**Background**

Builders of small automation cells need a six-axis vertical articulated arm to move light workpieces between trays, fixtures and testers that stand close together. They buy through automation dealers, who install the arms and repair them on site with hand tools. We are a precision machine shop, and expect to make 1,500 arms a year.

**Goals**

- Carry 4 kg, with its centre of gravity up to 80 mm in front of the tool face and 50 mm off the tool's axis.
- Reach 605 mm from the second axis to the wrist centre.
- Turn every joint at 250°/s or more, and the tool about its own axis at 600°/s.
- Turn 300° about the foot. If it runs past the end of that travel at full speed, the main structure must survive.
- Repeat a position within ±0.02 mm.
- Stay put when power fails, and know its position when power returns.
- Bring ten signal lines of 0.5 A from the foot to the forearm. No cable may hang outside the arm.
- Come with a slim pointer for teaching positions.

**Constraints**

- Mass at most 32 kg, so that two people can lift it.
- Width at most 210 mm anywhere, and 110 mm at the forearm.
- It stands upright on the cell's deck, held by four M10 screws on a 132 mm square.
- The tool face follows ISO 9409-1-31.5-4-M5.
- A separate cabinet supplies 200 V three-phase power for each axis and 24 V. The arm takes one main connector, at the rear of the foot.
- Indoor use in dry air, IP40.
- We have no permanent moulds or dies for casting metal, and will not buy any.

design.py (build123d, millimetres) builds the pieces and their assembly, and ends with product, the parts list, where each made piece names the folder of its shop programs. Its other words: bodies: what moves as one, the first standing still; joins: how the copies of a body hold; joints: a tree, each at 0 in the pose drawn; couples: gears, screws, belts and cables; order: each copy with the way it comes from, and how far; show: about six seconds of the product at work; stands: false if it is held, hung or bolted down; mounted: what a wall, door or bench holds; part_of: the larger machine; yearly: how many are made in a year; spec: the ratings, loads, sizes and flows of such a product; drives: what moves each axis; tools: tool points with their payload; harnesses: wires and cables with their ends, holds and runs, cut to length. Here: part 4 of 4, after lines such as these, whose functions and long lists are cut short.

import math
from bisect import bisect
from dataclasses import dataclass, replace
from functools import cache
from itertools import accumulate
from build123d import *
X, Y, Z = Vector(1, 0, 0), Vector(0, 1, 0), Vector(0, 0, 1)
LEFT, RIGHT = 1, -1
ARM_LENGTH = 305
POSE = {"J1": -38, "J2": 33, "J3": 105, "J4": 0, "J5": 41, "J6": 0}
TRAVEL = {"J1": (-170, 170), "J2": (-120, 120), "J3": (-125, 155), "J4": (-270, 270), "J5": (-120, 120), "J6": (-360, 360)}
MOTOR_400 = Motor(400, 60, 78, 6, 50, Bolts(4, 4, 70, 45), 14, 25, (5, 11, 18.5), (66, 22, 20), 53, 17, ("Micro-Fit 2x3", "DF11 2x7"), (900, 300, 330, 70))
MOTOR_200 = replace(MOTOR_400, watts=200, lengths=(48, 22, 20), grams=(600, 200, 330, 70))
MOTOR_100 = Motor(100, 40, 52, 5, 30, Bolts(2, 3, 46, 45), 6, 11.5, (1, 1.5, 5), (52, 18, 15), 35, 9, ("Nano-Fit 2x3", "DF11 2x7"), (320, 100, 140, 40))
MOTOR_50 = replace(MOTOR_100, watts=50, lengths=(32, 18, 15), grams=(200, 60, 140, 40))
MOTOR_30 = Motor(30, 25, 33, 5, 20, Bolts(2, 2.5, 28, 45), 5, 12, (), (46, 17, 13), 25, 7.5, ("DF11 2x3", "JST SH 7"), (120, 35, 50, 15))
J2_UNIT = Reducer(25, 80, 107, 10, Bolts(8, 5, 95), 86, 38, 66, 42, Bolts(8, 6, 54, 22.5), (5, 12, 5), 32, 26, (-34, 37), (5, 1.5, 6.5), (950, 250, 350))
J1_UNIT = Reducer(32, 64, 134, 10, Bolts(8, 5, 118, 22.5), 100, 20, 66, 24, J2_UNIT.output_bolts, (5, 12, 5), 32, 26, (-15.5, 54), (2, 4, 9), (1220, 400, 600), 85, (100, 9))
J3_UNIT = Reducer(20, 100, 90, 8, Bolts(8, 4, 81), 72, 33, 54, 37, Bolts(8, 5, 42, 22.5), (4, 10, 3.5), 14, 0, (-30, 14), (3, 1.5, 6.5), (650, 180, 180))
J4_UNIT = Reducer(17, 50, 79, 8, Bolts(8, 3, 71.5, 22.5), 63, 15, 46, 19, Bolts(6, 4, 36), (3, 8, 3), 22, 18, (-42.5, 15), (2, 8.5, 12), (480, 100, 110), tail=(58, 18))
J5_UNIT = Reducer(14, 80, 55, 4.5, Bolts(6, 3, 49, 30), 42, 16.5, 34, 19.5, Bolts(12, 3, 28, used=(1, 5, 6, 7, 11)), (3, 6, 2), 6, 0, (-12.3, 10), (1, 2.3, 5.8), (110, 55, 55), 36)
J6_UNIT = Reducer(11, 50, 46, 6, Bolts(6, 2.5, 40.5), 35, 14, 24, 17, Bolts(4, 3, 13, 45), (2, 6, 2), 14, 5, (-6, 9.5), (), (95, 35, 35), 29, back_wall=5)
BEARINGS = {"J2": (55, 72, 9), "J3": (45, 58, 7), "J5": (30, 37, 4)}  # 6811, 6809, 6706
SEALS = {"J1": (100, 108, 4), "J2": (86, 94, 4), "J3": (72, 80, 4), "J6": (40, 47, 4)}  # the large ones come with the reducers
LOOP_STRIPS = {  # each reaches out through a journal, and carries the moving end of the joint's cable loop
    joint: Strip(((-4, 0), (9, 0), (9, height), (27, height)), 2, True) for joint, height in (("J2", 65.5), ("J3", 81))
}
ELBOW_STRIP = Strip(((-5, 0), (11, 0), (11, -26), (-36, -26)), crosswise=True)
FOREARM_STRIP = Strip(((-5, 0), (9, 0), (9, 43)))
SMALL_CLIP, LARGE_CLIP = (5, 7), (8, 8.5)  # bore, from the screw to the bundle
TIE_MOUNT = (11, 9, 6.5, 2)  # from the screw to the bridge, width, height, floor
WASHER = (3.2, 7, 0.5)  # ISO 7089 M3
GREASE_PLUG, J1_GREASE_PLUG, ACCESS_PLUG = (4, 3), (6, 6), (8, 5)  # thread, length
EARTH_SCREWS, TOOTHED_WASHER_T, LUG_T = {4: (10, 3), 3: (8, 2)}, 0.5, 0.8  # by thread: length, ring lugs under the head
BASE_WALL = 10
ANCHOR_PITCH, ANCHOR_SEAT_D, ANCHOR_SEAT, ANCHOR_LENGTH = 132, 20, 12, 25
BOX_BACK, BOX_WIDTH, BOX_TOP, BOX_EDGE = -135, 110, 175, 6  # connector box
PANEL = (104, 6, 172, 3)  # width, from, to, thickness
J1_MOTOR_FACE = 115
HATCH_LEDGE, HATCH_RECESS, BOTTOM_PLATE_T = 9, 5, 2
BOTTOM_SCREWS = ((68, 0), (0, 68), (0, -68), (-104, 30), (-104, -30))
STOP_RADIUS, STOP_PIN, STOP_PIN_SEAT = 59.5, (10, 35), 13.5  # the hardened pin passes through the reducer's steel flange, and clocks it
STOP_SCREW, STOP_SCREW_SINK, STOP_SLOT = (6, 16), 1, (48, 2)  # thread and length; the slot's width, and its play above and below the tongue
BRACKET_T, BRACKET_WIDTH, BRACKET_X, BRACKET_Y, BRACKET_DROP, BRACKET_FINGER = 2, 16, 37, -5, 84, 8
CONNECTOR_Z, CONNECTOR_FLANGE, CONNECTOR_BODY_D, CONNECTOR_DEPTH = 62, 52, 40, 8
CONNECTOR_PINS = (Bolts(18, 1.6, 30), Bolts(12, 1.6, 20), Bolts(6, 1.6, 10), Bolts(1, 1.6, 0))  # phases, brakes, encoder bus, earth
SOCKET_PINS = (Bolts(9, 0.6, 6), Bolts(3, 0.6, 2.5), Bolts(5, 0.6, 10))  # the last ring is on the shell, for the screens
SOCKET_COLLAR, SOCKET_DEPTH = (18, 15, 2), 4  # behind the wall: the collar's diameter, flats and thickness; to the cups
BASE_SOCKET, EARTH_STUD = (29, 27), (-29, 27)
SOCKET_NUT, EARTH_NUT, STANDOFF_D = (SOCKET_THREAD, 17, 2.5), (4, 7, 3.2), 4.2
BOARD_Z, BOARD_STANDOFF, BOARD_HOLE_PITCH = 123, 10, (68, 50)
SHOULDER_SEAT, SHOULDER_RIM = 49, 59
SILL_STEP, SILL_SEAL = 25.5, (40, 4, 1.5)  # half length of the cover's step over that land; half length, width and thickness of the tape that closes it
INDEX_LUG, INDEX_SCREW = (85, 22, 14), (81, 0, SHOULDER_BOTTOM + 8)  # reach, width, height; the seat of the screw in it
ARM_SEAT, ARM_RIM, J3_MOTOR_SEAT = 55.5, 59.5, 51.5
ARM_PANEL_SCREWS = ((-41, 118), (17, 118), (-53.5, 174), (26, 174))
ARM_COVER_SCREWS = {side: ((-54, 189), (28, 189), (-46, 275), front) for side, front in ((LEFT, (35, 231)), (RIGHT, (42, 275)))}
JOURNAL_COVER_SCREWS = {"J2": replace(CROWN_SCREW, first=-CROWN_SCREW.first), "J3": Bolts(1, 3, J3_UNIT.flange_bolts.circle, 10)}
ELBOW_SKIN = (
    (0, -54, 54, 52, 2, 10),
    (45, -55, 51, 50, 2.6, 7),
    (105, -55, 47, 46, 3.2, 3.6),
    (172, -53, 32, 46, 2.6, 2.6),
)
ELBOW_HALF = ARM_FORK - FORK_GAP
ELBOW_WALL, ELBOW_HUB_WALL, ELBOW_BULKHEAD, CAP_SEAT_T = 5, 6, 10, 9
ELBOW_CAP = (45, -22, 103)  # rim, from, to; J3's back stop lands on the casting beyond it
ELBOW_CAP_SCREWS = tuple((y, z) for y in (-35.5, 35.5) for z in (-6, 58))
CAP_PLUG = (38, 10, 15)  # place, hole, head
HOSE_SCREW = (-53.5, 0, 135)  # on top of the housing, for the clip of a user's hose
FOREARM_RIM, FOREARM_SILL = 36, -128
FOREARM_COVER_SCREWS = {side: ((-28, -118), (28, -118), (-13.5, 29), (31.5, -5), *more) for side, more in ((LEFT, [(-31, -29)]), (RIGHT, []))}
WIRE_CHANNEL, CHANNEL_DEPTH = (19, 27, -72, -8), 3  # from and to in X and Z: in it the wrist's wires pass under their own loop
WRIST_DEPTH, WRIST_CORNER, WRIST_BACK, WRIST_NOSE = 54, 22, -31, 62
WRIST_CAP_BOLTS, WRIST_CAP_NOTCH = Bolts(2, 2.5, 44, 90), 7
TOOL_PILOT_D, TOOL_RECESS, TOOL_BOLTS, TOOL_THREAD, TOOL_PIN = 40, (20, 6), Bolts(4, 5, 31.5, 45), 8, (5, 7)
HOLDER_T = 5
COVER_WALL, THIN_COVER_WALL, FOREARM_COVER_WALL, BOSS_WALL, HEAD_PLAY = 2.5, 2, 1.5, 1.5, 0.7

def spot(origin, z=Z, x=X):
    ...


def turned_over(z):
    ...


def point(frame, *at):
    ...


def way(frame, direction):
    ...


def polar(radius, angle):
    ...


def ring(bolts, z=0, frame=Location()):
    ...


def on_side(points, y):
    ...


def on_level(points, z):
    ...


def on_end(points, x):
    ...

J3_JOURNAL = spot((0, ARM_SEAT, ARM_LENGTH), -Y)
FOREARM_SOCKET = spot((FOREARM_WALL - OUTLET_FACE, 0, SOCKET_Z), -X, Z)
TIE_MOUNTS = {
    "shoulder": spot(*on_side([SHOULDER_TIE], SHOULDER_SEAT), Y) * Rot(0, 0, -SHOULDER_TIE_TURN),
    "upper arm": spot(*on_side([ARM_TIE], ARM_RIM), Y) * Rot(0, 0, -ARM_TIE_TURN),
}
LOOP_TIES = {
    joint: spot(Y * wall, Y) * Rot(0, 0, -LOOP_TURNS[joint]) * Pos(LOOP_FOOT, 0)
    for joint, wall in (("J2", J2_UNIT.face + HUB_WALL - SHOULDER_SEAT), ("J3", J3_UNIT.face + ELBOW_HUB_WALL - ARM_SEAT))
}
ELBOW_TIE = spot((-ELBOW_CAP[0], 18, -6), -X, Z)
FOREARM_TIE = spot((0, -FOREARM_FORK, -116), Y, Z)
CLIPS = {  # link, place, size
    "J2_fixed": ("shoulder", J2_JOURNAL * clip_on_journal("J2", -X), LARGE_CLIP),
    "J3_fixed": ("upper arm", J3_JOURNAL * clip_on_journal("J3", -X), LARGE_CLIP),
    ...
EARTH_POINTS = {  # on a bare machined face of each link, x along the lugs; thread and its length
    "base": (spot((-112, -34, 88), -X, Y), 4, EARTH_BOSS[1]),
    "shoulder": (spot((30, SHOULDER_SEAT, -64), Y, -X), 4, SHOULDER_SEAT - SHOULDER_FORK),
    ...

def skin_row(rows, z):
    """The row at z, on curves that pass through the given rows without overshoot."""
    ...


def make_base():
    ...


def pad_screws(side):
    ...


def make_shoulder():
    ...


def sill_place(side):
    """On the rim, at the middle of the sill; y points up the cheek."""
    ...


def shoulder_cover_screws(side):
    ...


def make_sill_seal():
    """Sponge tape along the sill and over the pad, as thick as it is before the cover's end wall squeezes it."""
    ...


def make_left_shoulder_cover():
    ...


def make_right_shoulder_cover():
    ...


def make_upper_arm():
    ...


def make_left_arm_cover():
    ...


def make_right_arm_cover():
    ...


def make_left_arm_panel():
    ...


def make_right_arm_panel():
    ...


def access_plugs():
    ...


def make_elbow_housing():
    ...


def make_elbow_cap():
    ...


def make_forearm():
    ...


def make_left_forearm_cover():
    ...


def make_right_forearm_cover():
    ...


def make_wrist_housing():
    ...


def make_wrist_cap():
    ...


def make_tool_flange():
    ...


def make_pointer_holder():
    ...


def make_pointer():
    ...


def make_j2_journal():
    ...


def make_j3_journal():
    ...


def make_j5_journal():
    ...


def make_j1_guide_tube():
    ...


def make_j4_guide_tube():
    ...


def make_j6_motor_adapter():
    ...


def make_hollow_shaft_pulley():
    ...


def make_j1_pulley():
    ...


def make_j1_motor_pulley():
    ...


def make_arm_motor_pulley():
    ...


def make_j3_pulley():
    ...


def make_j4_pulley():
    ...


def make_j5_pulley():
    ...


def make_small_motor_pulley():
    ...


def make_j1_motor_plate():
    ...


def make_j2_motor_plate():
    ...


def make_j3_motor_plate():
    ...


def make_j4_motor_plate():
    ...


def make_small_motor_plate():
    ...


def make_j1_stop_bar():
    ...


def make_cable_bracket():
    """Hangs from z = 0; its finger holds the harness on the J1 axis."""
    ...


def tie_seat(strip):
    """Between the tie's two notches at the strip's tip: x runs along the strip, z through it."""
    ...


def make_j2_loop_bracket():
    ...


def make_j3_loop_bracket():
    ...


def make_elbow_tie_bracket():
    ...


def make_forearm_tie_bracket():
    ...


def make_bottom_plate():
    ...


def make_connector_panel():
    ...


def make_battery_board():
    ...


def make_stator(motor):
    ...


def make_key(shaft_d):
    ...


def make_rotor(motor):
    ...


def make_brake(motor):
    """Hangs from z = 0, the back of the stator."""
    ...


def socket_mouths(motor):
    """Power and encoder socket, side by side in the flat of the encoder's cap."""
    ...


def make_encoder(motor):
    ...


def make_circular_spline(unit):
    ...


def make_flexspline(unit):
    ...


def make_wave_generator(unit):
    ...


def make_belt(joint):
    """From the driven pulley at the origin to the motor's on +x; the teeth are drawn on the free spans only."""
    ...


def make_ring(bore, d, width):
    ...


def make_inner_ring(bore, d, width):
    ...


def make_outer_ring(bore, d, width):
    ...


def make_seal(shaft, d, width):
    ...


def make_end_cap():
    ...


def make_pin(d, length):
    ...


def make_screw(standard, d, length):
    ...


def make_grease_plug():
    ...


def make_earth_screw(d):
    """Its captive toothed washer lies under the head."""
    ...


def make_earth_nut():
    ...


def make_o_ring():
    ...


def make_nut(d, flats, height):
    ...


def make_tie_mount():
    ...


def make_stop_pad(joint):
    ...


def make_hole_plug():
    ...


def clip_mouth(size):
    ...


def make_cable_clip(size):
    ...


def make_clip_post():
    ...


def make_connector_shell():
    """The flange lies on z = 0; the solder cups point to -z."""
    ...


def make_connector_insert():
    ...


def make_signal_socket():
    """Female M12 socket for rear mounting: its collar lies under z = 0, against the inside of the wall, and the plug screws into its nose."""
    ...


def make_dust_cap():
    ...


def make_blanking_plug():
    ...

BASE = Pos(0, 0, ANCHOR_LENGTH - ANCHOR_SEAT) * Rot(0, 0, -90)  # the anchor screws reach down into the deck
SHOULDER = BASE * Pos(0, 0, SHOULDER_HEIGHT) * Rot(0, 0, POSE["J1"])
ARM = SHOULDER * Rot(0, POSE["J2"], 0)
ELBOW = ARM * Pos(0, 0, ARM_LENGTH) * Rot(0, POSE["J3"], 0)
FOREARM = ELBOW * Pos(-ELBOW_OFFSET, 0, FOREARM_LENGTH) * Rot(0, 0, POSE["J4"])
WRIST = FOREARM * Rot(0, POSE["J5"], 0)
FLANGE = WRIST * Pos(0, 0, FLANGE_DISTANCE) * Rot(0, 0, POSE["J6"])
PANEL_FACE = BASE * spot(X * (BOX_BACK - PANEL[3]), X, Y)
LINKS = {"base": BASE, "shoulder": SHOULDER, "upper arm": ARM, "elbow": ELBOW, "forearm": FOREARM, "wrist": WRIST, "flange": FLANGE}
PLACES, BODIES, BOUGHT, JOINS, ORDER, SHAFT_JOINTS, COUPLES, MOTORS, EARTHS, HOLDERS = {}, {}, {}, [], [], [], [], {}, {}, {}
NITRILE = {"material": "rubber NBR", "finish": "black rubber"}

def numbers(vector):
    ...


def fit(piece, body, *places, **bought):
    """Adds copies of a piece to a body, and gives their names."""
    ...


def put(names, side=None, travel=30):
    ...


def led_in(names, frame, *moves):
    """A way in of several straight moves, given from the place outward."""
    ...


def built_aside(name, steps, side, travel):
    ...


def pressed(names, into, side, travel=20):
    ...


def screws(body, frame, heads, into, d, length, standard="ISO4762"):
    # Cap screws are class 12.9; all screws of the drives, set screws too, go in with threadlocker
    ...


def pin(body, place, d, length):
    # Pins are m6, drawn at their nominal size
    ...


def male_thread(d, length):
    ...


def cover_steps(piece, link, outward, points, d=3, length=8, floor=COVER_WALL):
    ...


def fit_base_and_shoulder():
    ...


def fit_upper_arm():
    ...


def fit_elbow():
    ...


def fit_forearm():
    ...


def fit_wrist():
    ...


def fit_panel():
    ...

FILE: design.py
def fit_covers():
    for side, name in ((LEFT, "Left"), (RIGHT, "Right")):
        sold = "self-adhesive sponge rubber sealing tape {}x{}".format(*SILL_SEAL[1:])
        tape = fit("Sill seal", "shoulder", SHOULDER * sill_place(side), bought=sold, material="rubber CR", finish="black rubber")
        JOINS.append([*tape, "Shoulder-1", "glue"])
        ORDER.extend([
            led_in(tape, SHOULDER, Z, Y * side * 45),
            *cover_steps(f"{name} shoulder cover", "shoulder", Y * side, on_side(shoulder_cover_screws(side), side * SHOULDER_RIM)),
            *cover_steps(f"{name} arm panel", "upper arm", Y * side, on_side(ARM_PANEL_SCREWS, side * ARM_RIM)),
            *cover_steps(f"{name} arm cover", "upper arm", Y * side, on_side(ARM_COVER_SCREWS[side], side * ARM_RIM)),
            *cover_steps(f"{name} forearm cover", "forearm", Y * side, on_side(FOREARM_COVER_SCREWS[side], side * FOREARM_RIM), 2.5, 6, FOREARM_COVER_WALL),
        ])
    under, (z, crown, *_) = HATCH_RECESS - BOTTOM_PLATE_T, skin_row(ELBOW_SKIN, CAP_PLUG[0])
    plug = fit("Hole plug", "elbow", ELBOW * spot((crown, 0, z), -X, Z), bought=f"rubber hole plug {CAP_PLUG[1]} mm", **NITRILE)
    JOINS.append([*plug, "Elbow cap-1", "snap"])
    access = [ELBOW * spot(at, -Z) for at in access_plugs()]
    sold = dict(bought="self-locking nylon screw plug M{}x{}".format(*ACCESS_PLUG), material="PA6", finish="white plastic")
    ORDER.extend([
        screws("upper arm", ARM * J3_JOURNAL, ring(JOURNAL_COVER_SCREWS["J3"], ARM_SEAT - ARM_RIM - COVER_WALL), Z, 3, 6),
        put(fit("Access plug", "elbow", *access, **sold, threads=male_thread(*ACCESS_PLUG)), way(ELBOW, -Z)),
        *cover_steps("Elbow cap", "elbow", -X, on_end(ELBOW_CAP_SCREWS, -ELBOW_CAP[0]), 3, 6, THIN_COVER_WALL),
        put(plug, way(ELBOW, -X)),
        led_in(fit("Wrist cap", "wrist", WRIST), WRIST, -Z * 7, way(Rot(0, -POSE["J5"], 0), -X * 70)),
        {**screws("wrist", WRIST, ring(WRIST_CAP_BOLTS, WRIST_BACK - THIN_COVER_WALL), Z, WRIST_CAP_BOLTS.d, 6), "travel": 60},
        *(screws("shoulder", SHOULDER, pad_screws(side), -Y * side, 6, 10, "ISO7380") for side in (LEFT, RIGHT)),
        screws("shoulder", SHOULDER, [Vector(INDEX_SCREW)], -X, 4, 10, "ISO7380"),
        screws("elbow", ELBOW, [Vector(HOSE_SCREW)], X, 4, 6),
        put(fit("Bottom plate", "base", BASE * Pos(0, 0, under)), -Z),
        screws("base", BASE, on_level(BOTTOM_SCREWS, under), Z, 3, 6, "ISO7380"),
    ])
    for side in (LEFT, RIGHT):
        anchors = screws("base", BASE, [Vector(end, side) * ANCHOR_PITCH / 2 + Z * ANCHOR_SEAT for end in (1, -1)], -Z, 10, ANCHOR_LENGTH)
        ORDER.append(led_in(anchors["put"], BASE, Z * 35, Y * side * 100))
    BOUGHT[f"Cap screw M10x{ANCHOR_LENGTH}"]["hosted"] = True


def fit_tool():
    along, (pin_d, _) = way(FLANGE, Z), TOOL_PIN
    tool = [
        put(fit("Pointer holder", "flange", FLANGE)),
        pressed(fit("Pointer", "flange", FLANGE * Pos(0, 0, HOLDER_T)), "Pointer holder-1", along),
        pressed(pin("flange", FLANGE * Pos(TOOL_BOLTS.circle / 2, 0, -HOLDER_T), pin_d, 2 * HOLDER_T), "Pointer holder-1", -along),
    ]
    ORDER.extend([*built_aside("tool", tool, along, 20), screws("flange", FLANGE, ring(TOOL_BOLTS, HOLDER_T), -Z, TOOL_BOLTS.d, 12)])


for stage in (fit_base_and_shoulder, fit_upper_arm, fit_elbow, fit_forearm, fit_wrist, fit_panel, fit_covers, fit_tool):
    stage()


# ================================================================ wiring
# The cabinet holds the amplifiers and the two-channel stop circuit, which cuts motor power and drops the brakes.
#   Motor rail    200 V three-phase from one amplifier an axis, on the main connector's outer ring, pins 1 to 18; 2.6 A (J1, J2) down to 0.5 A (J6)
#   Brake rail    24 V, an output and a return an axis on the middle ring, pins 19 to 30, 0.3 A each at most
#   Encoder rail  24 V 0.15 A and the serial bus, each on a screened pair, on the inner ring, pins 31 to 36; the screens are earthed in the cabinet.
#                 The battery board makes 5.1 V of it; one pair feeds J1 to J4, a second J5 and J6, and each loses 0.16 V at most, warm.
#                 The bus enters each encoder on one row of its plug and leaves on the other; the cabinet and J6's encoder end it with 120 ohm
#   Backup rail   3.3 V 0.3 mA from two 3.6 V lithium cells on the battery board, through blocking diodes, a fuse and a resistor
#   Earth         leading pin 37 to the panel's stud, on by ring lugs from link to link, 0.06 ohm to the wrist; each motor has a lead of its own
#   User lines    ten, 0.5 A each, as five screened pairs from the panel's signal socket to the forearm's; the screens end on the sockets' shells
# The three harnesses are finished on the bench. They part at plugs in the base and the elbow, over which the J1 and J4 belts are changed.
# J2, J3 and J5 are crossed in greased loops round their axes, under the left covers; these open and close like clock springs, without twist.

PHASES = {  # wire and current of the motor, current of the brake
    "J1": ("AWG22", 2.6, 0.3), "J2": ("AWG22", 2.6, 0.3), "J3": ("AWG24", 1.5, 0.3),
    "J4": ("AWG26", 0.9, 0.2), "J5": ("AWG26", 0.6, 0.2), "J6": ("AWG26", 0.5, 0.1),
}
PHASE_COLOURS, BRAKE_COLOURS = {"U": "red", "V": "white", "W": "black"}, {"BRAKE": "yellow", "BRAKE_RETURN": "brown"}
MOTOR_PINS, MOTOR_EARTH_PIN = (1, 2, 3, 5, 6), 4
FIRST_BRAKE_PIN, FIRST_BUS_PIN, MAIN_EARTH_PIN = 19, 31, 37
BUS_NETS = ("+5V", "GND", "SUPPLY_SCREEN", "SD+", "SD-", "DATA_SCREEN", "VBAT")
INLET_NETS, FEEDER_NETS = ("+24V", *BUS_NETS[1:-1]), BUS_NETS[:3]
PAIR_D = {0.08: 1.7, 0.14: 1.9}  # miniature FEP pairs with a spiral screen, by section
BOND, WRIST_BOND = "AWG18", "AWG20"
USER_PAIRS = 5
BASE_PLUGS = {"phases": "Micro-Fit 2x8", "brakes": "Micro-Fit 2x5", "user": "DF11 2x8"}
ELBOW_PLUGS = {  # each passes the J4 guide tube; no two are alike, and the motor lines are of other families than the signals
    "J5_line": "Micro-Fit 2x3", "J6_line": "Nano-Fit 2x4", "bus": "DF11 2x4", "user1": "DF11 2x5", "user2": "PicoBlade 6",
}
BASE_PLUG_ROW, ELBOW_PLUG_ROW = (BASE * Pos(-10, 44, 46), 14), (ELBOW * spot((-36, 6, 54), Z, X + 2 * Y), 9.5)  # first pair, with x toward the tool; pitch
BUNDLE_RADII, RISER_TIE = {"J2": 4.2, "J3": 4.1}, (-3, 28)  # the second tie on a loop bracket: off its middle, from its top


def led(frame, *points):
    return [numbers(point(frame, *at)) for at in points]


def hold(frame, at, along, **how):
    return {**how, "at": numbers(point(frame, *at)), "along": numbers(way(frame, along))}


def tie_on_strip(frame, strip, copy, radius):
    return hold(frame * tie_seat(strip), (0, 0, strip.t + radius), Y if strip.crosswise else X, tie=copy)


def tie_on_mount(link, radius):
    reach, _, height, _ = TIE_MOUNT
    return hold(LINKS[link] * TIE_MOUNTS[link], (reach, 0, height + radius), X, tie=HOLDERS[link][0])


def in_clip(name):
    link, at, size = CLIPS[name]
    return hold(LINKS[link] * at, clip_mouth(size), Y, by=HOLDERS[name][0])


def loop_holds(joint, link):
    """Both ends of the loop, and the tie by which the bundle goes on through the journal."""
    strip, frame, copy, radius = LOOP_STRIPS[joint], LINKS[link] * LOOP_TIES[joint], f"{joint} loop bracket-1", BUNDLE_RADII[joint]
    riser, top = strip.face[-2]
    return {
        f"{joint}_fixed": in_clip(f"{joint}_fixed"),
        f"{joint}_moving": tie_on_strip(frame, strip, copy, radius),
        f"{joint}_hub": hold(frame, (riser - strip.t - radius, RISER_TIE[0], top - RISER_TIE[1]), -Z, tie=copy),
    }


def cable_loop(joint, length, rise, *points):
    """It climbs evenly from its fixed clip, so that its second turn passes over the first."""
    link, at, size = CLIPS[f"{joint}_fixed"]
    axis, y = LINKS[link] * Pos(0, 0, ARM_LENGTH * (joint == "J3")), point(at, *clip_mouth(size)).Y
    return sleeved(f"{joint}_fixed", length, *led(axis, *((x, y + rise * k / len(points), z) for k, (x, z) in enumerate(points, 1))), f"{joint}_moving")


def into_hub(joint, link):
    """Half a turn round the bracket takes the bundle from the loop into the journal."""
    top = LINKS[link] * LOOP_TIES[joint] * Pos(*on_side([LOOP_STRIPS[joint].face[-2]], 0))
    return sleeved(f"{joint}_moving", 58, *led(top, (8, -13, 3), (-2, -14, -5), (-6, -7, -15)), f"{joint}_hub")


def solder_end(copy, frame, rings):
    cups = [at for pins in rings for at in ring(pins, 0, frame)]
    pins = {str(k): numbers(at) for k, at in enumerate(cups, 1)}
    return {"on": copy, "by": "solder", "at": numbers(frame.position), "out": numbers(way(frame, Z)), "pins": pins}


def terminal(kind, frame, row, **how):
    return {**how, "by": kind, "at": numbers(frame.position), "out": numbers(way(frame, X)), "row": numbers(way(frame, row))}


def motor_ends(*names):
    ends = {}
    for joint, (motor, back, parts) in MOTORS.items():
        for use, mouth, plug in zip(("power", "encoder"), socket_mouths(motor), motor.plugs):
            ends[f"{joint}_{use}"] = terminal(plug, back * Pos(mouth), Y, on=parts[-1])
    return {name: end for name, end in ends.items() if name.startswith(names)}


def lugs(copy, frame, d, layers):
    """Ring lugs stacked on one screw, one to a wire."""
    pins = {str(layer): numbers(point(frame, 0, 0, (layer - 1) * LUG_T)) for layer in layers}
    return terminal(f"ring M{d}", frame * Pos(0, 0, (layers[0] - 1) * LUG_T), Z, on=copy, pins=pins)


def earth_end(link, layers=(1, 2, 3), turn=0):
    at, d, _ = EARTH_POINTS[link]
    return lugs(EARTHS[link], LINKS[link] * at * Rot(0, 0, turn), d, layers)


def inline_ends(plugs, row, body, other, turn):
    first, pitch = row
    return {
        name: terminal(kind, first * Pos(0, 0, k * pitch) * Rot(0, turn, 0), Y, body=body, mates=f"{other}.{name}")
        for k, (name, kind) in enumerate(plugs.items())
    }


def pin_row(end, first, count, step=1):
    return [f"{end}.{first + step * k}" for k in range(count)]


def motor_pins(end):
    return [f"{end}.{k}" for k in MOTOR_PINS]


def trunk_pins(joint):
    axis = list(PHASES).index(joint) - 1
    return pin_row("phases", 3 * axis + 1, 3) + pin_row("brakes", 2 * axis + 1, 2)


def encoder_pins(joint, leaving=False):
    return pin_row(f"{joint}_encoder", 1 + leaving, len(BUS_NETS), 1 if joint == "J6" else 2)


def elbow_user_pins():
    return pin_row("user1", 1, 9) + pin_row("user2", 1, 6)


def socket_pins(end):
    first_screen = sum(cups.count for cups in SOCKET_PINS[:-1]) + 1
    return [pin for k in range(USER_PAIRS) for pin in (*pin_row(end, 2 * k + 1, 2), f"{end}.{first_screen + k}")]


def wire(net, start, end, size, colour, amps):
    return [net, start, end, f"{size} PTFE flex 600 V {colour}", amps]


def motor_wires(joint, starts, ends):
    size, amps, brake = PHASES[joint]
    kinds = [*((net, size, colour, amps) for net, colour in PHASE_COLOURS.items()), *((net, "AWG26", colour, brake) for net, colour in BRAKE_COLOURS.items())]
    return [wire(f"{joint}_{net}", start, end, *kind) for (net, *kind), start, end in zip(kinds, starts, ends)]


def bond(start, end, size=BOND):
    return wire("PE", start, end, size, "green-yellow", 0)


def motor_leads(joint, starts, lug):
    plug = f"{joint}_power"
    return [*motor_wires(joint, starts, motor_pins(plug)), bond(lug, f"{plug}.{MOTOR_EARTH_PIN}", PHASES[joint][0])]


def screened_pair(nets, starts, ends, section, amps):
    starts, ends = ([pin.split(".") for pin in side] for side in (starts, ends))
    cores = [[net, a, b, colour, load] for net, (_, a), (_, b), colour, load in zip(nets, starts, ends, ("white", "grey", "screen"), (amps, amps, 0))]
    return {"kind": f"2x{section} screened twisted pair robot cable", "d": PAIR_D[section], "from": starts[0][0], "to": ends[0][0], "cores": cores}


def supply_pairs(links, section, amps, nets=BUS_NETS):
    return [screened_pair(nets, starts, ends, section, amps) for starts, ends in links]


def data_pairs(links):
    return [screened_pair(BUS_NETS[3:], starts[3:], ends[3:], 0.08, 0.05) for starts, ends in links]


def backup_wires(links):
    return [wire(BUS_NETS[-1], starts[-1], ends[-1], "AWG28", "orange", 0.01) for starts, ends in links]


def user_pairs(starts, ends):
    return [screened_pair((f"USER{2 * k + 1}", f"USER{2 * k + 2}", f"USER_SCREEN{k + 1}"), starts[3 * k:], ends[3 * k:], 0.08, 0.5) for k in range(USER_PAIRS)]


def sleeved(*via):
    """The braid is slack, so that the wires slide in it as it bends."""
    return {"via": list(via), "cover": "braid"}


def box_hold(side):
    # A cable tie on an adhesive base
    return hold(BASE, (-88, side * (BOX_WIDTH / 2 - BASE_WALL - 4.5), CONNECTOR_Z), X, by="tape", on="Base-1")


def panel_harness():
    ends = {
        "main": solder_end("Connector insert-1", PANEL_FACE * Pos(0, CONNECTOR_Z, CONNECTOR_DEPTH), CONNECTOR_PINS),
        "user_in": solder_end("Signal socket-2", PANEL_FACE * Pos(*BASE_SOCKET, PANEL[3] + SOCKET_DEPTH), SOCKET_PINS),
        "stud": lugs("Earth nut-1", PANEL_FACE * Pos(*EARTH_STUD, PANEL[3]), EARTH_NUT[0], (1, 2)),
        "earth": earth_end("base", (1, 2)),
        "bus_in": {"board": "Battery board-1", "ref": "J1"},
        **motor_ends("J1_power"),
        **inline_ends(BASE_PLUGS, BASE_PLUG_ROW, "base", "Arm", 180),
    }
    main = {joint: pin_row("main", 3 * axis + 1, 3) + pin_row("main", FIRST_BRAKE_PIN + 2 * axis, 2) for axis, joint in enumerate(PHASES)}
    wires = [bond(f"main.{MAIN_EARTH_PIN}", "stud.1"), bond("stud.2", "earth.1"), *motor_leads("J1", main.pop("J1"), "earth.2")]
    for joint, starts in main.items():
        wires += motor_wires(joint, starts, trunk_pins(joint))
    inlet = [(pin_row("main", FIRST_BUS_PIN, len(INLET_NETS)), pin_row("bus_in", 1, len(INLET_NETS)))]
    cables = supply_pairs(inlet, 0.14, 0.15, INLET_NETS) + data_pairs(inlet) + user_pairs(socket_pins("user_in"), pin_row("user", 1, 3 * USER_PAIRS))
    runs = [
        ["main", 100, "box"],
        ["user_in", 100, "box"],
        ["stud", 125, "box"],
        ["earth", 90, "box"],
        ["bus_in", 100, "box"],
        ["J1_power", 85, *led(BASE, (-106, 14, 26), (-106, 32, 48)), "box"],
        *(["box", length, plug] for plug, length in zip(BASE_PLUGS, (75, 75, 80))),
    ]
    return {"name": "Panel", "after": "@flange", "ends": ends, "holds": {"box": box_hold(LEFT)}, "runs": runs, "wires": wires, "cables": cables}


def arm_harness():
    """From the base to the elbow. Its wires lie loose and greased along the J1 axis, so that each twists by itself."""
    ends = {
        "bus_out": {"board": "Battery board-1", "ref": "J2"},
        "base_earth": earth_end("base", (3,), 60),
        "shoulder_earth": earth_end("shoulder"),
        "arm_earth": earth_end("upper arm"),
        "elbow_earth": earth_end("elbow", (1, 2)),
        **motor_ends("J1_encoder", "J2", "J3", "J4"),
        **inline_ends(BASE_PLUGS, BASE_PLUG_ROW, "base", "Panel", 0),
        **inline_ends(ELBOW_PLUGS, ELBOW_PLUG_ROW, "elbow", "Forearm", 180),
    }
    bus = [
        (pin_row("bus_out", 1, len(BUS_NETS)), encoder_pins("J1")),
        *((encoder_pins(joint, True), encoder_pins(following)) for joint, following in (("J1", "J2"), ("J2", "J3"), ("J3", "J4"))),
        (encoder_pins("J4", True), pin_row("bus", 1, len(BUS_NETS))),
    ]
    wires, earths = backup_wires(bus), ("base_earth", "shoulder_earth", "arm_earth", "elbow_earth")
    for joint, before, earth in zip(("J2", "J3", "J4"), earths, earths[1:]):
        wires += [bond(f"{before}.3", f"{earth}.1"), *motor_leads(joint, trunk_pins(joint), f"{earth}.2")]
    for joint in ("J5", "J6"):
        wires += motor_wires(joint, trunk_pins(joint), motor_pins(f"{joint}_line"))
    holds = {
        "box": box_hold(RIGHT),
        "base": hold(BASE, (0, BRACKET_Y + 4.5, J1_MOTOR_FACE - BRACKET_DROP + BRACKET_FINGER / 2), Z, tie="Cable bracket-1"),
        "shoulder": tie_on_mount("shoulder", 4.5),
        **loop_holds("J2", "upper arm"),
        "wall": hold(ARM, (31, 12, 68), Z - X / 5, by="tape", on="Upper arm-1"),
        "arm": tie_on_mount("upper arm", 4.2),
        **loop_holds("J3", "elbow"),
        "elbow": hold(ELBOW * ELBOW_TIE, (ELBOW_STRIP.face[1][0] + ELBOW_STRIP.t + BUNDLE_RADII["J3"], 0, -18), Z, tie="Elbow tie bracket-1"),
    }
    under_cap = led(ELBOW, (-43, 6, 20), (-47, -14, 36))
    runs = [
        ["bus_out", 100, "box"],
        ["base_earth", 42, "box"],
        ["J1_encoder", 95, *led(BASE, (-104, -12, 24), (-108, -32, 48)), "box"],
        ["box", 145, *led(BASE, (-55, -40, 50), (-28, -36, 22), (-8, -14, 14)), "base"],
        *([plug, length, *led(BASE, (28, 40, 40), (28, 22, 18), (10, 7, 14)), "base"] for plug, length in zip(BASE_PLUGS, (120, 136, 140))),
        ["base", 318, *led(BASE, (0, 0, 115), (0, 0, 188)), *led(SHOULDER, (-11, 7, -138), (-27, 22, -130), (-35, 42, -115), (-32, 57, -82)), "shoulder"],
        ["shoulder", 68, *led(SHOULDER, (-28, 56, -73), (-33, 52, -94)), "J2_power"],
        ["shoulder", 88, *led(SHOULDER, (-30, 54, -75), (-36, 50, -104)), "J2_encoder"],
        ["shoulder", 30, "shoulder_earth"],
        sleeved("shoulder", 80, *led(SHOULDER, (14, 63, -54), (25, 64, -32)), "J2_fixed"),
        cable_loop("J2", 298, 9.5, (29, 20), (6, 34), (-20, 31), (-39, 12), (-45, -14), (-36, -39), (-15, -55), (12, -52), (28, -31), (25, -5)),
        into_hub("J2", "upper arm"),
        sleeved("J2_hub", 105, *led(ARM, (12, 19, -3), (27, 14, 24)), "wall"),
        ["wall", 70, "J3_power"],
        ["wall", 76, "J3_encoder"],
        sleeved("wall", 149, *led(ARM, (8, 26, 98), (-14, 46, 124), (-14, 66, 166)), "arm"),
        ["arm", 42, "arm_earth"],
        sleeved("arm", 108, *led(ARM, (14, 65, 240)), "J3_fixed"),
        cable_loop("J3", 275, 10, (29, 17), (11, 34), (-13, 33), (-32, 17), (-39, -6), (-37, -31), (-24, -52), (0, -57), (18, -41), (20, -17)),
        into_hub("J3", "elbow"),
        sleeved("J3_hub", 66, *led(ELBOW, (-4, 24, -13), (-11, 14, -3), (-16, 15, 9)), "elbow"),
        ["elbow", 48, "elbow_earth"],
        ["elbow", 70, *led(ELBOW, (-42, 22, 22), (-28, 22, 30)), "J4_power"],
        ["elbow", 85, *led(ELBOW, (-43, 16, 22), (-34, 9, 34), (-18, 6, 27)), "J4_encoder"],
        *(["elbow", length, *under_cap, plug] for plug, length in zip(ELBOW_PLUGS, (82, 90, 102, 110, 120))),
    ]
    feeder = (pin_row("bus_out", len(BUS_NETS) + 1, len(FEEDER_NETS)), pin_row("bus", 1, len(FEEDER_NETS)))
    cables = [
        *supply_pairs(bus[:-1], 0.14, 0.33),
        *supply_pairs([feeder], 0.14, 0.17),
        *data_pairs(bus),
        *user_pairs(pin_row("user", 1, 3 * USER_PAIRS), elbow_user_pins()),
    ]
    return {"name": "Arm", "after": "@flange", "ends": ends, "holds": holds, "runs": runs, "wires": wires, "cables": cables}


def forearm_harness():
    """From the elbow to the wrist. Its wires lie loose and greased along the J4 axis, from the elbow's round end to the forearm."""
    ends = {
        "user_out": solder_end("Signal socket-1", FOREARM * FOREARM_SOCKET * turned_over(-SOCKET_DEPTH), SOCKET_PINS),
        "elbow_earth": earth_end("elbow", (3,), 20),
        "forearm_earth": earth_end("forearm"),
        "wrist_earth": earth_end("wrist", (1, 2)),
        **motor_ends("J5", "J6"),
        **inline_ends(ELBOW_PLUGS, ELBOW_PLUG_ROW, "elbow", "Arm", 0),
    }
    bus = [(pin_row("bus", 1, len(BUS_NETS)), encoder_pins("J5")), (encoder_pins("J5", True), encoder_pins("J6"))]
    wires = [
        *backup_wires(bus),
        bond("elbow_earth.3", "forearm_earth.1"),
        bond("forearm_earth.3", "wrist_earth.1", WRIST_BOND),
        *motor_leads("J5", motor_pins("J5_line"), "forearm_earth.2"),
        *motor_leads("J6", motor_pins("J6_line"), "wrist_earth.2"),
    ]
    holds = {
        "wall": hold(ELBOW, (-26, ELBOW_HALF - ELBOW_WALL - 5, 41), Z, by="tape", on="Elbow housing-1"),
        "elbow": tie_on_strip(ELBOW * ELBOW_TIE, ELBOW_STRIP, "Elbow tie bracket-1", 4),
        "forearm": tie_on_strip(FOREARM * FOREARM_TIE, FOREARM_STRIP, "Forearm tie bracket-1", 3.5),
        **{name: in_clip(name) for name in ("cheek", "J5_fixed", "J5_moving")},
        "channel": hold(FOREARM, (sum(WIRE_CHANNEL[:2]) / 2, FOREARM_RIM - CHANNEL_DEPTH + 2.2, -36), Z, by="tape", on="Forearm-1"),
        "wrist": hold(WRIST, (*polar(15, 50), WRIST_BACK - 3), -Z, tie="Motor 30 W encoder-1"),
    }
    runs = [
        *([plug, length, "wall"] for plug, length in zip(ELBOW_PLUGS, (36, 42, 52, 60, 70))),
        ["elbow_earth", 82, "wall"],
        sleeved("wall", 92, *led(ELBOW, (-23, 33, 10), (-16, 33, -22)), "elbow"),
        ["elbow", 261, *led(ELBOW, (-12, 3, -28), (-11, -1, 10), (-10, 0, 60), (-10, 0, 104), (-10, 0, 160)), "forearm"],
        ["forearm", 25, "J5_power"],
        ["forearm", 23, "J5_encoder"],
        ["forearm", 95, *led(FOREARM, (10, 24, -116), (22, 12, -117), (14, -6, -114), (-4, -8, -112)), "user_out"],
        ["forearm", 62, *led(FOREARM, (-10, 30, -110), (-23, 38, -96)), "forearm_earth"],
        ["forearm", 60, *led(FOREARM, (8, 30, -113), (19, 38, -99)), "cheek"],
        ["cheek", 45, "channel", 89, *led(FOREARM, (24, 36, 2), (14, 37, 21), (-6, 37, 23)), "J5_fixed"],
        cable_loop("J5", 150, 4, (-27, -7), (-25, -21), (-16, -32), (-3, -37), (11, -34), (21, -24), (25, -10), (24, 4), (15, 14)),
        sleeved("J5_moving", 65, *led(WRIST, (-7, 38, -2), (-3, 31, -5), (4, 23, -5), (9, 14, -14)), "wrist"),
        ["wrist", 42, *led(WRIST, (2, 13, -45), (-14, 9, -41)), "J6_power"],
        ["wrist", 62, *led(WRIST, (0, 12, -46), (-14, 8, -45), (-21, 0, -41)), "J6_encoder"],
        ["wrist", 34, *led(WRIST, (0, 15, -41)), "wrist_earth"],
    ]
    cables = supply_pairs(bus, 0.08, 0.17) + data_pairs(bus) + user_pairs(elbow_user_pins(), socket_pins("user_out"))
    return {"name": "Forearm", "after": "Signal socket-1", "ends": ends, "holds": holds, "runs": runs, "wires": wires, "cables": cables}


def copies(name, piece):
    return [place * piece for place in PLACES[name]]


if __name__ == "__main__":
    assembly = Compound(children=[
        *copies("Base", make_base()),  # Base
        *copies("Shoulder", make_shoulder()),  # Shoulder
        *copies("J1 guide tube", make_j1_guide_tube()),  # J1 guide tube
        *copies("J1 motor pulley", make_j1_motor_pulley()),  # J1 motor pulley
        *copies("J1 pulley", make_j1_pulley()),  # J1 pulley
        *copies("Hollow shaft pulley", make_hollow_shaft_pulley()),  # Hollow shaft pulley
        *copies("J1 motor plate", make_j1_motor_plate()),  # J1 motor plate
        *copies("Cable bracket", make_cable_bracket()),  # Cable bracket
        *copies("J1 stop bar", make_j1_stop_bar()),  # J1 stop bar
        *copies("Upper arm", make_upper_arm()),  # Upper arm
        *copies("J2 loop bracket", make_j2_loop_bracket()),  # J2 loop bracket
        *copies("J2 journal", make_j2_journal()),  # J2 journal
        *copies("Arm motor pulley", make_arm_motor_pulley()),  # Arm motor pulley
        *copies("J2 motor plate", make_j2_motor_plate()),  # J2 motor plate
        *copies("Elbow housing", make_elbow_housing()),  # Elbow housing

        *copies("J3 loop bracket", make_j3_loop_bracket()),  # J3 loop bracket
        *copies("J3 journal", make_j3_journal()),  # J3 journal
        *copies("J3 pulley", make_j3_pulley()),  # J3 pulley
        *copies("J3 motor plate", make_j3_motor_plate()),  # J3 motor plate
        *copies("J4 guide tube", make_j4_guide_tube()),  # J4 guide tube
        *copies("Small motor pulley", make_small_motor_pulley()),  # Small motor pulley
        *copies("J4 pulley", make_j4_pulley()),  # J4 pulley
        *copies("J4 motor plate", make_j4_motor_plate()),  # J4 motor plate
        *copies("Elbow tie bracket", make_elbow_tie_bracket()),  # Elbow tie bracket
        *copies("Small motor plate", make_small_motor_plate()),  # Small motor plate
        *copies("Forearm", make_forearm()),  # Forearm
        *copies("Forearm tie bracket", make_forearm_tie_bracket()),  # Forearm tie bracket
        *copies("Wrist housing", make_wrist_housing()),  # Wrist housing
        *copies("J5 journal", make_j5_journal()),  # J5 journal
        *copies("J6 motor adapter", make_j6_motor_adapter()),  # J6 motor adapter
        *copies("J5 pulley", make_j5_pulley()),  # J5 pulley
        *copies("Tool flange", make_tool_flange()),  # Tool flange
        *copies("Connector panel", make_connector_panel()),  # Connector panel
        *copies("Battery board", make_battery_board()),  # Battery board
        *copies("Left shoulder cover", make_left_shoulder_cover()),  # Left shoulder cover
        *copies("Left arm panel", make_left_arm_panel()),  # Left arm panel
        *copies("Left arm cover", make_left_arm_cover()),  # Left arm cover
        *copies("Left forearm cover", make_left_forearm_cover()),  # Left forearm cover
        *copies("Right shoulder cover", make_right_shoulder_cover()),  # Right shoulder cover
        *copies("Right arm panel", make_right_arm_panel()),  # Right arm panel
        *copies("Right arm cover", make_right_arm_cover()),  # Right arm cover
        *copies("Right forearm cover", make_right_forearm_cover()),  # Right forearm cover
        *copies("Elbow cap", make_elbow_cap()),  # Elbow cap
        *copies("Wrist cap", make_wrist_cap()),  # Wrist cap
        *copies("Bottom plate", make_bottom_plate()),  # Bottom plate
        *copies("Pointer holder", make_pointer_holder()),  # Pointer holder
        *copies("Pointer", make_pointer()),  # Pointer
        *copies("Motor 400 W stator", make_stator(MOTOR_400)),  # Motor 400 W stator
        *copies("Motor 400 W rotor", make_rotor(MOTOR_400)),  # Motor 400 W rotor
        *copies("Motor 400 W brake", make_brake(MOTOR_400)),  # Motor 400 W brake
        *copies("Motor 400 W encoder", make_encoder(MOTOR_400)),  # Motor 400 W encoder
        *copies("Motor 200 W stator", make_stator(MOTOR_200)),  # Motor 200 W stator
        *copies("Motor 200 W rotor", make_rotor(MOTOR_200)),  # Motor 200 W rotor
        *copies("Motor 200 W brake", make_brake(MOTOR_200)),  # Motor 200 W brake
        *copies("Motor 200 W encoder", make_encoder(MOTOR_200)),  # Motor 200 W encoder
        *copies("Motor 100 W stator", make_stator(MOTOR_100)),  # Motor 100 W stator
        *copies("Motor 100 W rotor", make_rotor(MOTOR_100)),  # Motor 100 W rotor
        *copies("Motor 100 W brake", make_brake(MOTOR_100)),  # Motor 100 W brake
        *copies("Motor 100 W encoder", make_encoder(MOTOR_100)),  # Motor 100 W encoder
        *copies("Motor 30 W stator", make_stator(MOTOR_30)),  # Motor 30 W stator
        *copies("Motor 30 W rotor", make_rotor(MOTOR_30)),  # Motor 30 W rotor
        *copies("Motor 30 W brake", make_brake(MOTOR_30)),  # Motor 30 W brake
        *copies("Motor 30 W encoder", make_encoder(MOTOR_30)),  # Motor 30 W encoder
        *copies("Motor 50 W stator", make_stator(MOTOR_50)),  # Motor 50 W stator
        *copies("Motor 50 W rotor", make_rotor(MOTOR_50)),  # Motor 50 W rotor
        *copies("Motor 50 W brake", make_brake(MOTOR_50)),  # Motor 50 W brake
        *copies("Motor 50 W encoder", make_encoder(MOTOR_50)),  # Motor 50 W encoder
        *copies("Size 25 circular spline", make_circular_spline(J2_UNIT)),  # Size 25 circular spline
        *copies("Size 25 flexspline", make_flexspline(J2_UNIT)),  # Size 25 flexspline
        *copies("Size 32 circular spline", make_circular_spline(J1_UNIT)),  # Size 32 circular spline
        *copies("Size 32 flexspline", make_flexspline(J1_UNIT)),  # Size 32 flexspline
        *copies("J1 wave generator", make_wave_generator(J1_UNIT)),  # J1 wave generator
        *copies("J2 wave generator", make_wave_generator(J2_UNIT)),  # J2 wave generator
        *copies("Size 20 circular spline", make_circular_spline(J3_UNIT)),  # Size 20 circular spline
        *copies("Size 20 flexspline", make_flexspline(J3_UNIT)),  # Size 20 flexspline
        *copies("J3 wave generator", make_wave_generator(J3_UNIT)),  # J3 wave generator
        *copies("Size 17 circular spline", make_circular_spline(J4_UNIT)),  # Size 17 circular spline
        *copies("Size 17 flexspline", make_flexspline(J4_UNIT)),  # Size 17 flexspline
        *copies("J4 wave generator", make_wave_generator(J4_UNIT)),  # J4 wave generator
        *copies("Size 14 circular spline", make_circular_spline(J5_UNIT)),  # Size 14 circular spline
        *copies("Size 14 flexspline", make_flexspline(J5_UNIT)),  # Size 14 flexspline
        *copies("J5 wave generator", make_wave_generator(J5_UNIT)),  # J5 wave generator
        *copies("Size 11 circular spline", make_circular_spline(J6_UNIT)),  # Size 11 circular spline
        *copies("Size 11 flexspline", make_flexspline(J6_UNIT)),  # Size 11 flexspline
        *copies("J6 wave generator", make_wave_generator(J6_UNIT)),  # J6 wave generator
        *copies("J1 belt", make_belt("J1")),  # J1 belt
        *copies("J2 belt", make_belt("J2")),  # J2 belt
        *copies("J3 belt", make_belt("J3")),  # J3 belt
        *copies("J4 belt", make_belt("J4")),  # J4 belt
        *copies("J5 belt", make_belt("J5")),  # J5 belt
        *copies("Lip seal 100x108", make_seal(*SEALS["J1"])),  # Lip seal 100x108
        *copies("Lip seal 86x94", make_seal(*SEALS["J2"])),  # Lip seal 86x94
        *copies("J2 bearing outer ring", make_outer_ring(*BEARINGS["J2"])),  # J2 bearing outer ring
        *copies("J2 bearing inner ring", make_inner_ring(*BEARINGS["J2"])),  # J2 bearing inner ring
        *copies("Lip seal 72x80", make_seal(*SEALS["J3"])),  # Lip seal 72x80
        *copies("J3 bearing outer ring", make_outer_ring(*BEARINGS["J3"])),  # J3 bearing outer ring
        *copies("J3 bearing inner ring", make_inner_ring(*BEARINGS["J3"])),  # J3 bearing inner ring
        *copies("J5 bearing outer ring", make_outer_ring(*BEARINGS["J5"])),  # J5 bearing outer ring
        *copies("J5 bearing inner ring", make_inner_ring(*BEARINGS["J5"])),  # J5 bearing inner ring
        *copies("Lip seal 40x47", make_seal(*SEALS["J6"])),  # Lip seal 40x47
        *copies("Grease plug", make_grease_plug()),  # Grease plug
        *copies("J1 grease plug", make_screw("ISO7380", *J1_GREASE_PLUG)),  # J1 grease plug
        *copies("Access plug", make_screw("ISO4026", *ACCESS_PLUG)),  # Access plug
        *copies("O-ring", make_o_ring()),  # O-ring
        *copies("Sill seal", make_sill_seal()),  # Sill seal
        *copies("J1 stop pad", make_stop_pad("J1")),  # J1 stop pad
        *copies("J2 stop pad", make_stop_pad("J2")),  # J2 stop pad
        *copies("Tie mount", make_tie_mount()),  # Tie mount
        *copies("J3 stop pad", make_stop_pad("J3")),  # J3 stop pad
        *copies("End cap", make_end_cap()),  # End cap
        *copies("Blanking plug", make_blanking_plug()),  # Blanking plug
        *copies("Cable clip 5", make_cable_clip(SMALL_CLIP)),  # Cable clip 5
        *copies("Cable clip 8", make_cable_clip(LARGE_CLIP)),  # Cable clip 8
        *copies("Clip post", make_clip_post()),  # Clip post
        *copies("Signal socket", make_signal_socket()),  # Signal socket
        *copies("Dust cap", make_dust_cap()),  # Dust cap
        *copies("Connector shell", make_connector_shell()),  # Connector shell
        *copies("Connector insert", make_connector_insert()),  # Connector insert
        *copies("Hole plug", make_hole_plug()),  # Hole plug
        *copies("Washer", make_ring(*WASHER)),  # Washer
        *copies("Standoff", make_ring(3, STANDOFF_D, BOARD_STANDOFF)),  # Standoff
        *copies("Socket nut", make_nut(*SOCKET_NUT)),  # Socket nut
        *copies("Earth nut", make_earth_nut()),  # Earth nut
        *copies("Earth screw M3", make_earth_screw(3)),  # Earth screw M3
        *copies("Earth screw M4", make_earth_screw(4)),  # Earth screw M4
        *copies("Key 2x6", make_key(MOTOR_100.shaft_d)),  # Key 2x6
        *copies("Key 2x10", make_key(J4_UNIT.shaft_d)),  # Key 2x10
        *copies("Key 3x10", make_key(J2_UNIT.shaft_d)),  # Key 3x10
        *copies("Key 5x14", make_key(MOTOR_400.shaft_d)),  # Key 5x14
        *copies("Dowel 2x6", make_pin(2, 6)),  # Dowel 2x6
        *copies("Dowel 3x6", make_pin(3, 6)),  # Dowel 3x6
        *copies("Dowel 3x8", make_pin(3, 8)),  # Dowel 3x8
        *copies("Dowel 4x10", make_pin(4, 10)),  # Dowel 4x10
        *copies("Dowel 5x10", make_pin(5, 10)),  # Dowel 5x10
        *copies("Dowel 5x12", make_pin(5, 12)),  # Dowel 5x12
        *copies("Dowel 10x35", make_pin(*STOP_PIN)),  # Dowel 10x35
        *copies("Cap screw M2.5x6", make_screw("ISO4762", 2.5, 6)),  # Cap screw M2.5x6
        *copies("Cap screw M2.5x16", make_screw("ISO4762", 2.5, 16)),  # Cap screw M2.5x16
        *copies("Cap screw M3x6", make_screw("ISO4762", 3, 6)),  # Cap screw M3x6
        *copies("Cap screw M3x8", make_screw("ISO4762", 3, 8)),  # Cap screw M3x8
        *copies("Cap screw M3x10", make_screw("ISO4762", 3, 10)),  # Cap screw M3x10
        *copies("Cap screw M3x12", make_screw("ISO4762", 3, 12)),  # Cap screw M3x12
        *copies("Cap screw M3x16", make_screw("ISO4762", 3, 16)),  # Cap screw M3x16
        *copies("Cap screw M4x6", make_screw("ISO4762", 4, 6)),  # Cap screw M4x6
        *copies("Cap screw M4x10", make_screw("ISO4762", 4, 10)),  # Cap screw M4x10
        *copies("Cap screw M4x12", make_screw("ISO4762", 4, 12)),  # Cap screw M4x12
        *copies("Cap screw M4x14", make_screw("ISO4762", 4, 14)),  # Cap screw M4x14
        *copies("Cap screw M5x12", make_screw("ISO4762", 5, 12)),  # Cap screw M5x12
        *copies("Cap screw M5x14", make_screw("ISO4762", 5, 14)),  # Cap screw M5x14
        *copies("Cap screw M5x20", make_screw("ISO4762", 5, 20)),  # Cap screw M5x20
        *copies("Cap screw M6x16", make_screw("ISO4762", 6, 16)),  # Cap screw M6x16
        *copies("Cap screw M10x25", make_screw("ISO4762", 10, 25)),  # Cap screw M10x25
        *copies("Button screw M3x5", make_screw("ISO7380", 3, 5)),  # Button screw M3x5
        *copies("Button screw M3x6", make_screw("ISO7380", 3, 6)),  # Button screw M3x6
        *copies("Button screw M3x8", make_screw("ISO7380", 3, 8)),  # Button screw M3x8
        *copies("Button screw M4x10", make_screw("ISO7380", 4, 10)),  # Button screw M4x10
        *copies("Button screw M6x10", make_screw("ISO7380", 6, 10)),  # Button screw M6x10
        *copies("Countersunk screw M6x16", make_screw("ISO10642", *STOP_SCREW)),  # Countersunk screw M6x16
        *copies("Set screw M3x4", make_screw("ISO4026", 3, 4)),  # Set screw M3x4
        *copies("Set screw M4x5", make_screw("ISO4026", 4, 5)),  # Set screw M4x5
        *copies("Set screw M4x6", make_screw("ISO4026", 4, 6)),  # Set screw M4x6
    ])

WHITE_PAINT, WHITE_RESIN = "#f1f0ea paint", "#f1f0ea plastic"
MADE = (
    (("Base", "Shoulder", "Upper arm", "Elbow housing", "Forearm"), "aluminium A356", WHITE_PAINT),  # treated to T6 before milling
    ([f"{side} {cover}" for side in ("Left", "Right") for cover in ("shoulder cover", "arm panel", "arm cover", "forearm cover")], "PC-ABS V0", WHITE_RESIN),
    (("Elbow cap",), "PC-ABS V0", WHITE_RESIN),
    (("Wrist cap",), "PC-ABS V0", "#1b2735 plastic"),
    (("Wrist housing",), "aluminium 6061-T6", "#1b2735 paint"),
    (("Pointer holder",), "aluminium 6061-T6", "black anodised aluminium"),
    (("Tool flange", "Pointer"), "stainless steel 303", "stainless steel"),
    (("J2 journal", "J3 journal", "J5 journal"), "steel C45", "blackened steel"),
    (("J1 guide tube", "J4 guide tube"), "acetal (POM)", "white plastic"),
    (("Hollow shaft pulley", "J1 motor pulley", "Arm motor pulley", "J3 pulley", "J4 pulley"), "aluminium 6061-T6", "aluminium"),
    (("J1 pulley", "J5 pulley", "Small motor pulley", "J6 motor adapter"), "aluminium 6061-T6", "aluminium"),
    (("J1 motor plate", "J2 motor plate", "J3 motor plate", "J4 motor plate", "Small motor plate"), "mild steel S235", "zinc steel"),
    (("Cable bracket", "Elbow tie bracket", "Forearm tie bracket", "Bottom plate", "Connector panel"), "steel DC01", "zinc steel"),
    (("J2 loop bracket", "J3 loop bracket"), "steel DC01", "zinc steel"),
    (("J1 stop bar",), "structural steel S355", "zinc steel"),
    (("Battery board",), "FR4", "green plastic"),
)
AXES = {  # link before, link behind, direction; rated and peak torque in N m; degrees a second
    "J1": ("base", "shoulder", Z, 77, 178, 250),  # limited in its amplifier, for the stop bar's sake; the motor could give 425
    "J2": ("shoulder", "upper arm", Y, 82, 178, 283.33),
    "J3": ("upper arm", "elbow", Y, 52, 107, 309.35),
    "J4": ("elbow", "forearm", Z, 19, 44, 425),
    "J5": ("forearm", "wrist", Y, 7.7, 16, 327.01),
    "J6": ("wrist", "flange", Z, 3.5, 8.3, 680),
}
SHOW = (
    ({"J2": -13, "J3": -8, "J5": 21}, 0.6),
    ({"J1": 76, "J6": 76}, 0.8),
    ({"J2": 0, "J3": 0, "J5": 0}, 0.6),
    ({"J6": -290}, 0.8),
    ({"J1": 38, "J2": -45, "J3": -15, "J5": 30}, 0.8),
    ({"J4": 140, "J5": 10}, 0.6),
    ({"J4": -140}, 0.9),
    ({"J1": 0, "J2": -13, "J3": -8, "J4": 0, "J5": 21, "J6": 0}, 0.9),
    ({"J2": 0, "J3": 0, "J5": 0}, 0.6),
)

product = {
    "name": "Six-axis vertical articulated arm, 605 mm, 4 kg",
    "yearly": 1500,
    "pieces": {
        **{name: {"folder": name.lower().replace(" ", "_"), "material": material, "finish": finish} for names, material, finish in MADE for name in names},
        **BOUGHT,
    },
    "bodies": BODIES,
    "joins": JOINS,
    "joints": [
        {
            "name": joint, "type": "hinge", "on": before, "moves": link, "at": numbers(LINKS[link].position),
            "axis": numbers(way(LINKS[link], direction)), "range": [end - POSE[joint] for end in TRAVEL[joint]],
        }
        for joint, (before, link, direction, *_) in AXES.items()
    ] + SHAFT_JOINTS,
    "couples": COUPLES,
    "drives": [
        {"joint": joint, "by": MOTORS[joint][2][:2], "rated": rated, "peak": peak, "speed": speed, "brake": True}
        for joint, (*_, rated, peak, speed) in AXES.items()
    ],
    "tools": [{"on": "Tool flange-1", "at": numbers(FLANGE.position), "payload_kg": 4}],
    "order": ORDER,
    "harnesses": [panel_harness(), arm_harness(), forearm_harness()],
    "show": [{"move": move, "seconds": seconds} for move, seconds in SHOW],
    "stands": False,
    "mounted": ["Base-1"],
    "part_of": "robot cell, to whose deck it is bolted",
    "spec": {"grams": 28150, "ip": 40, "mates": [["Tool flange-1", "PCD 31.5"]]},
}
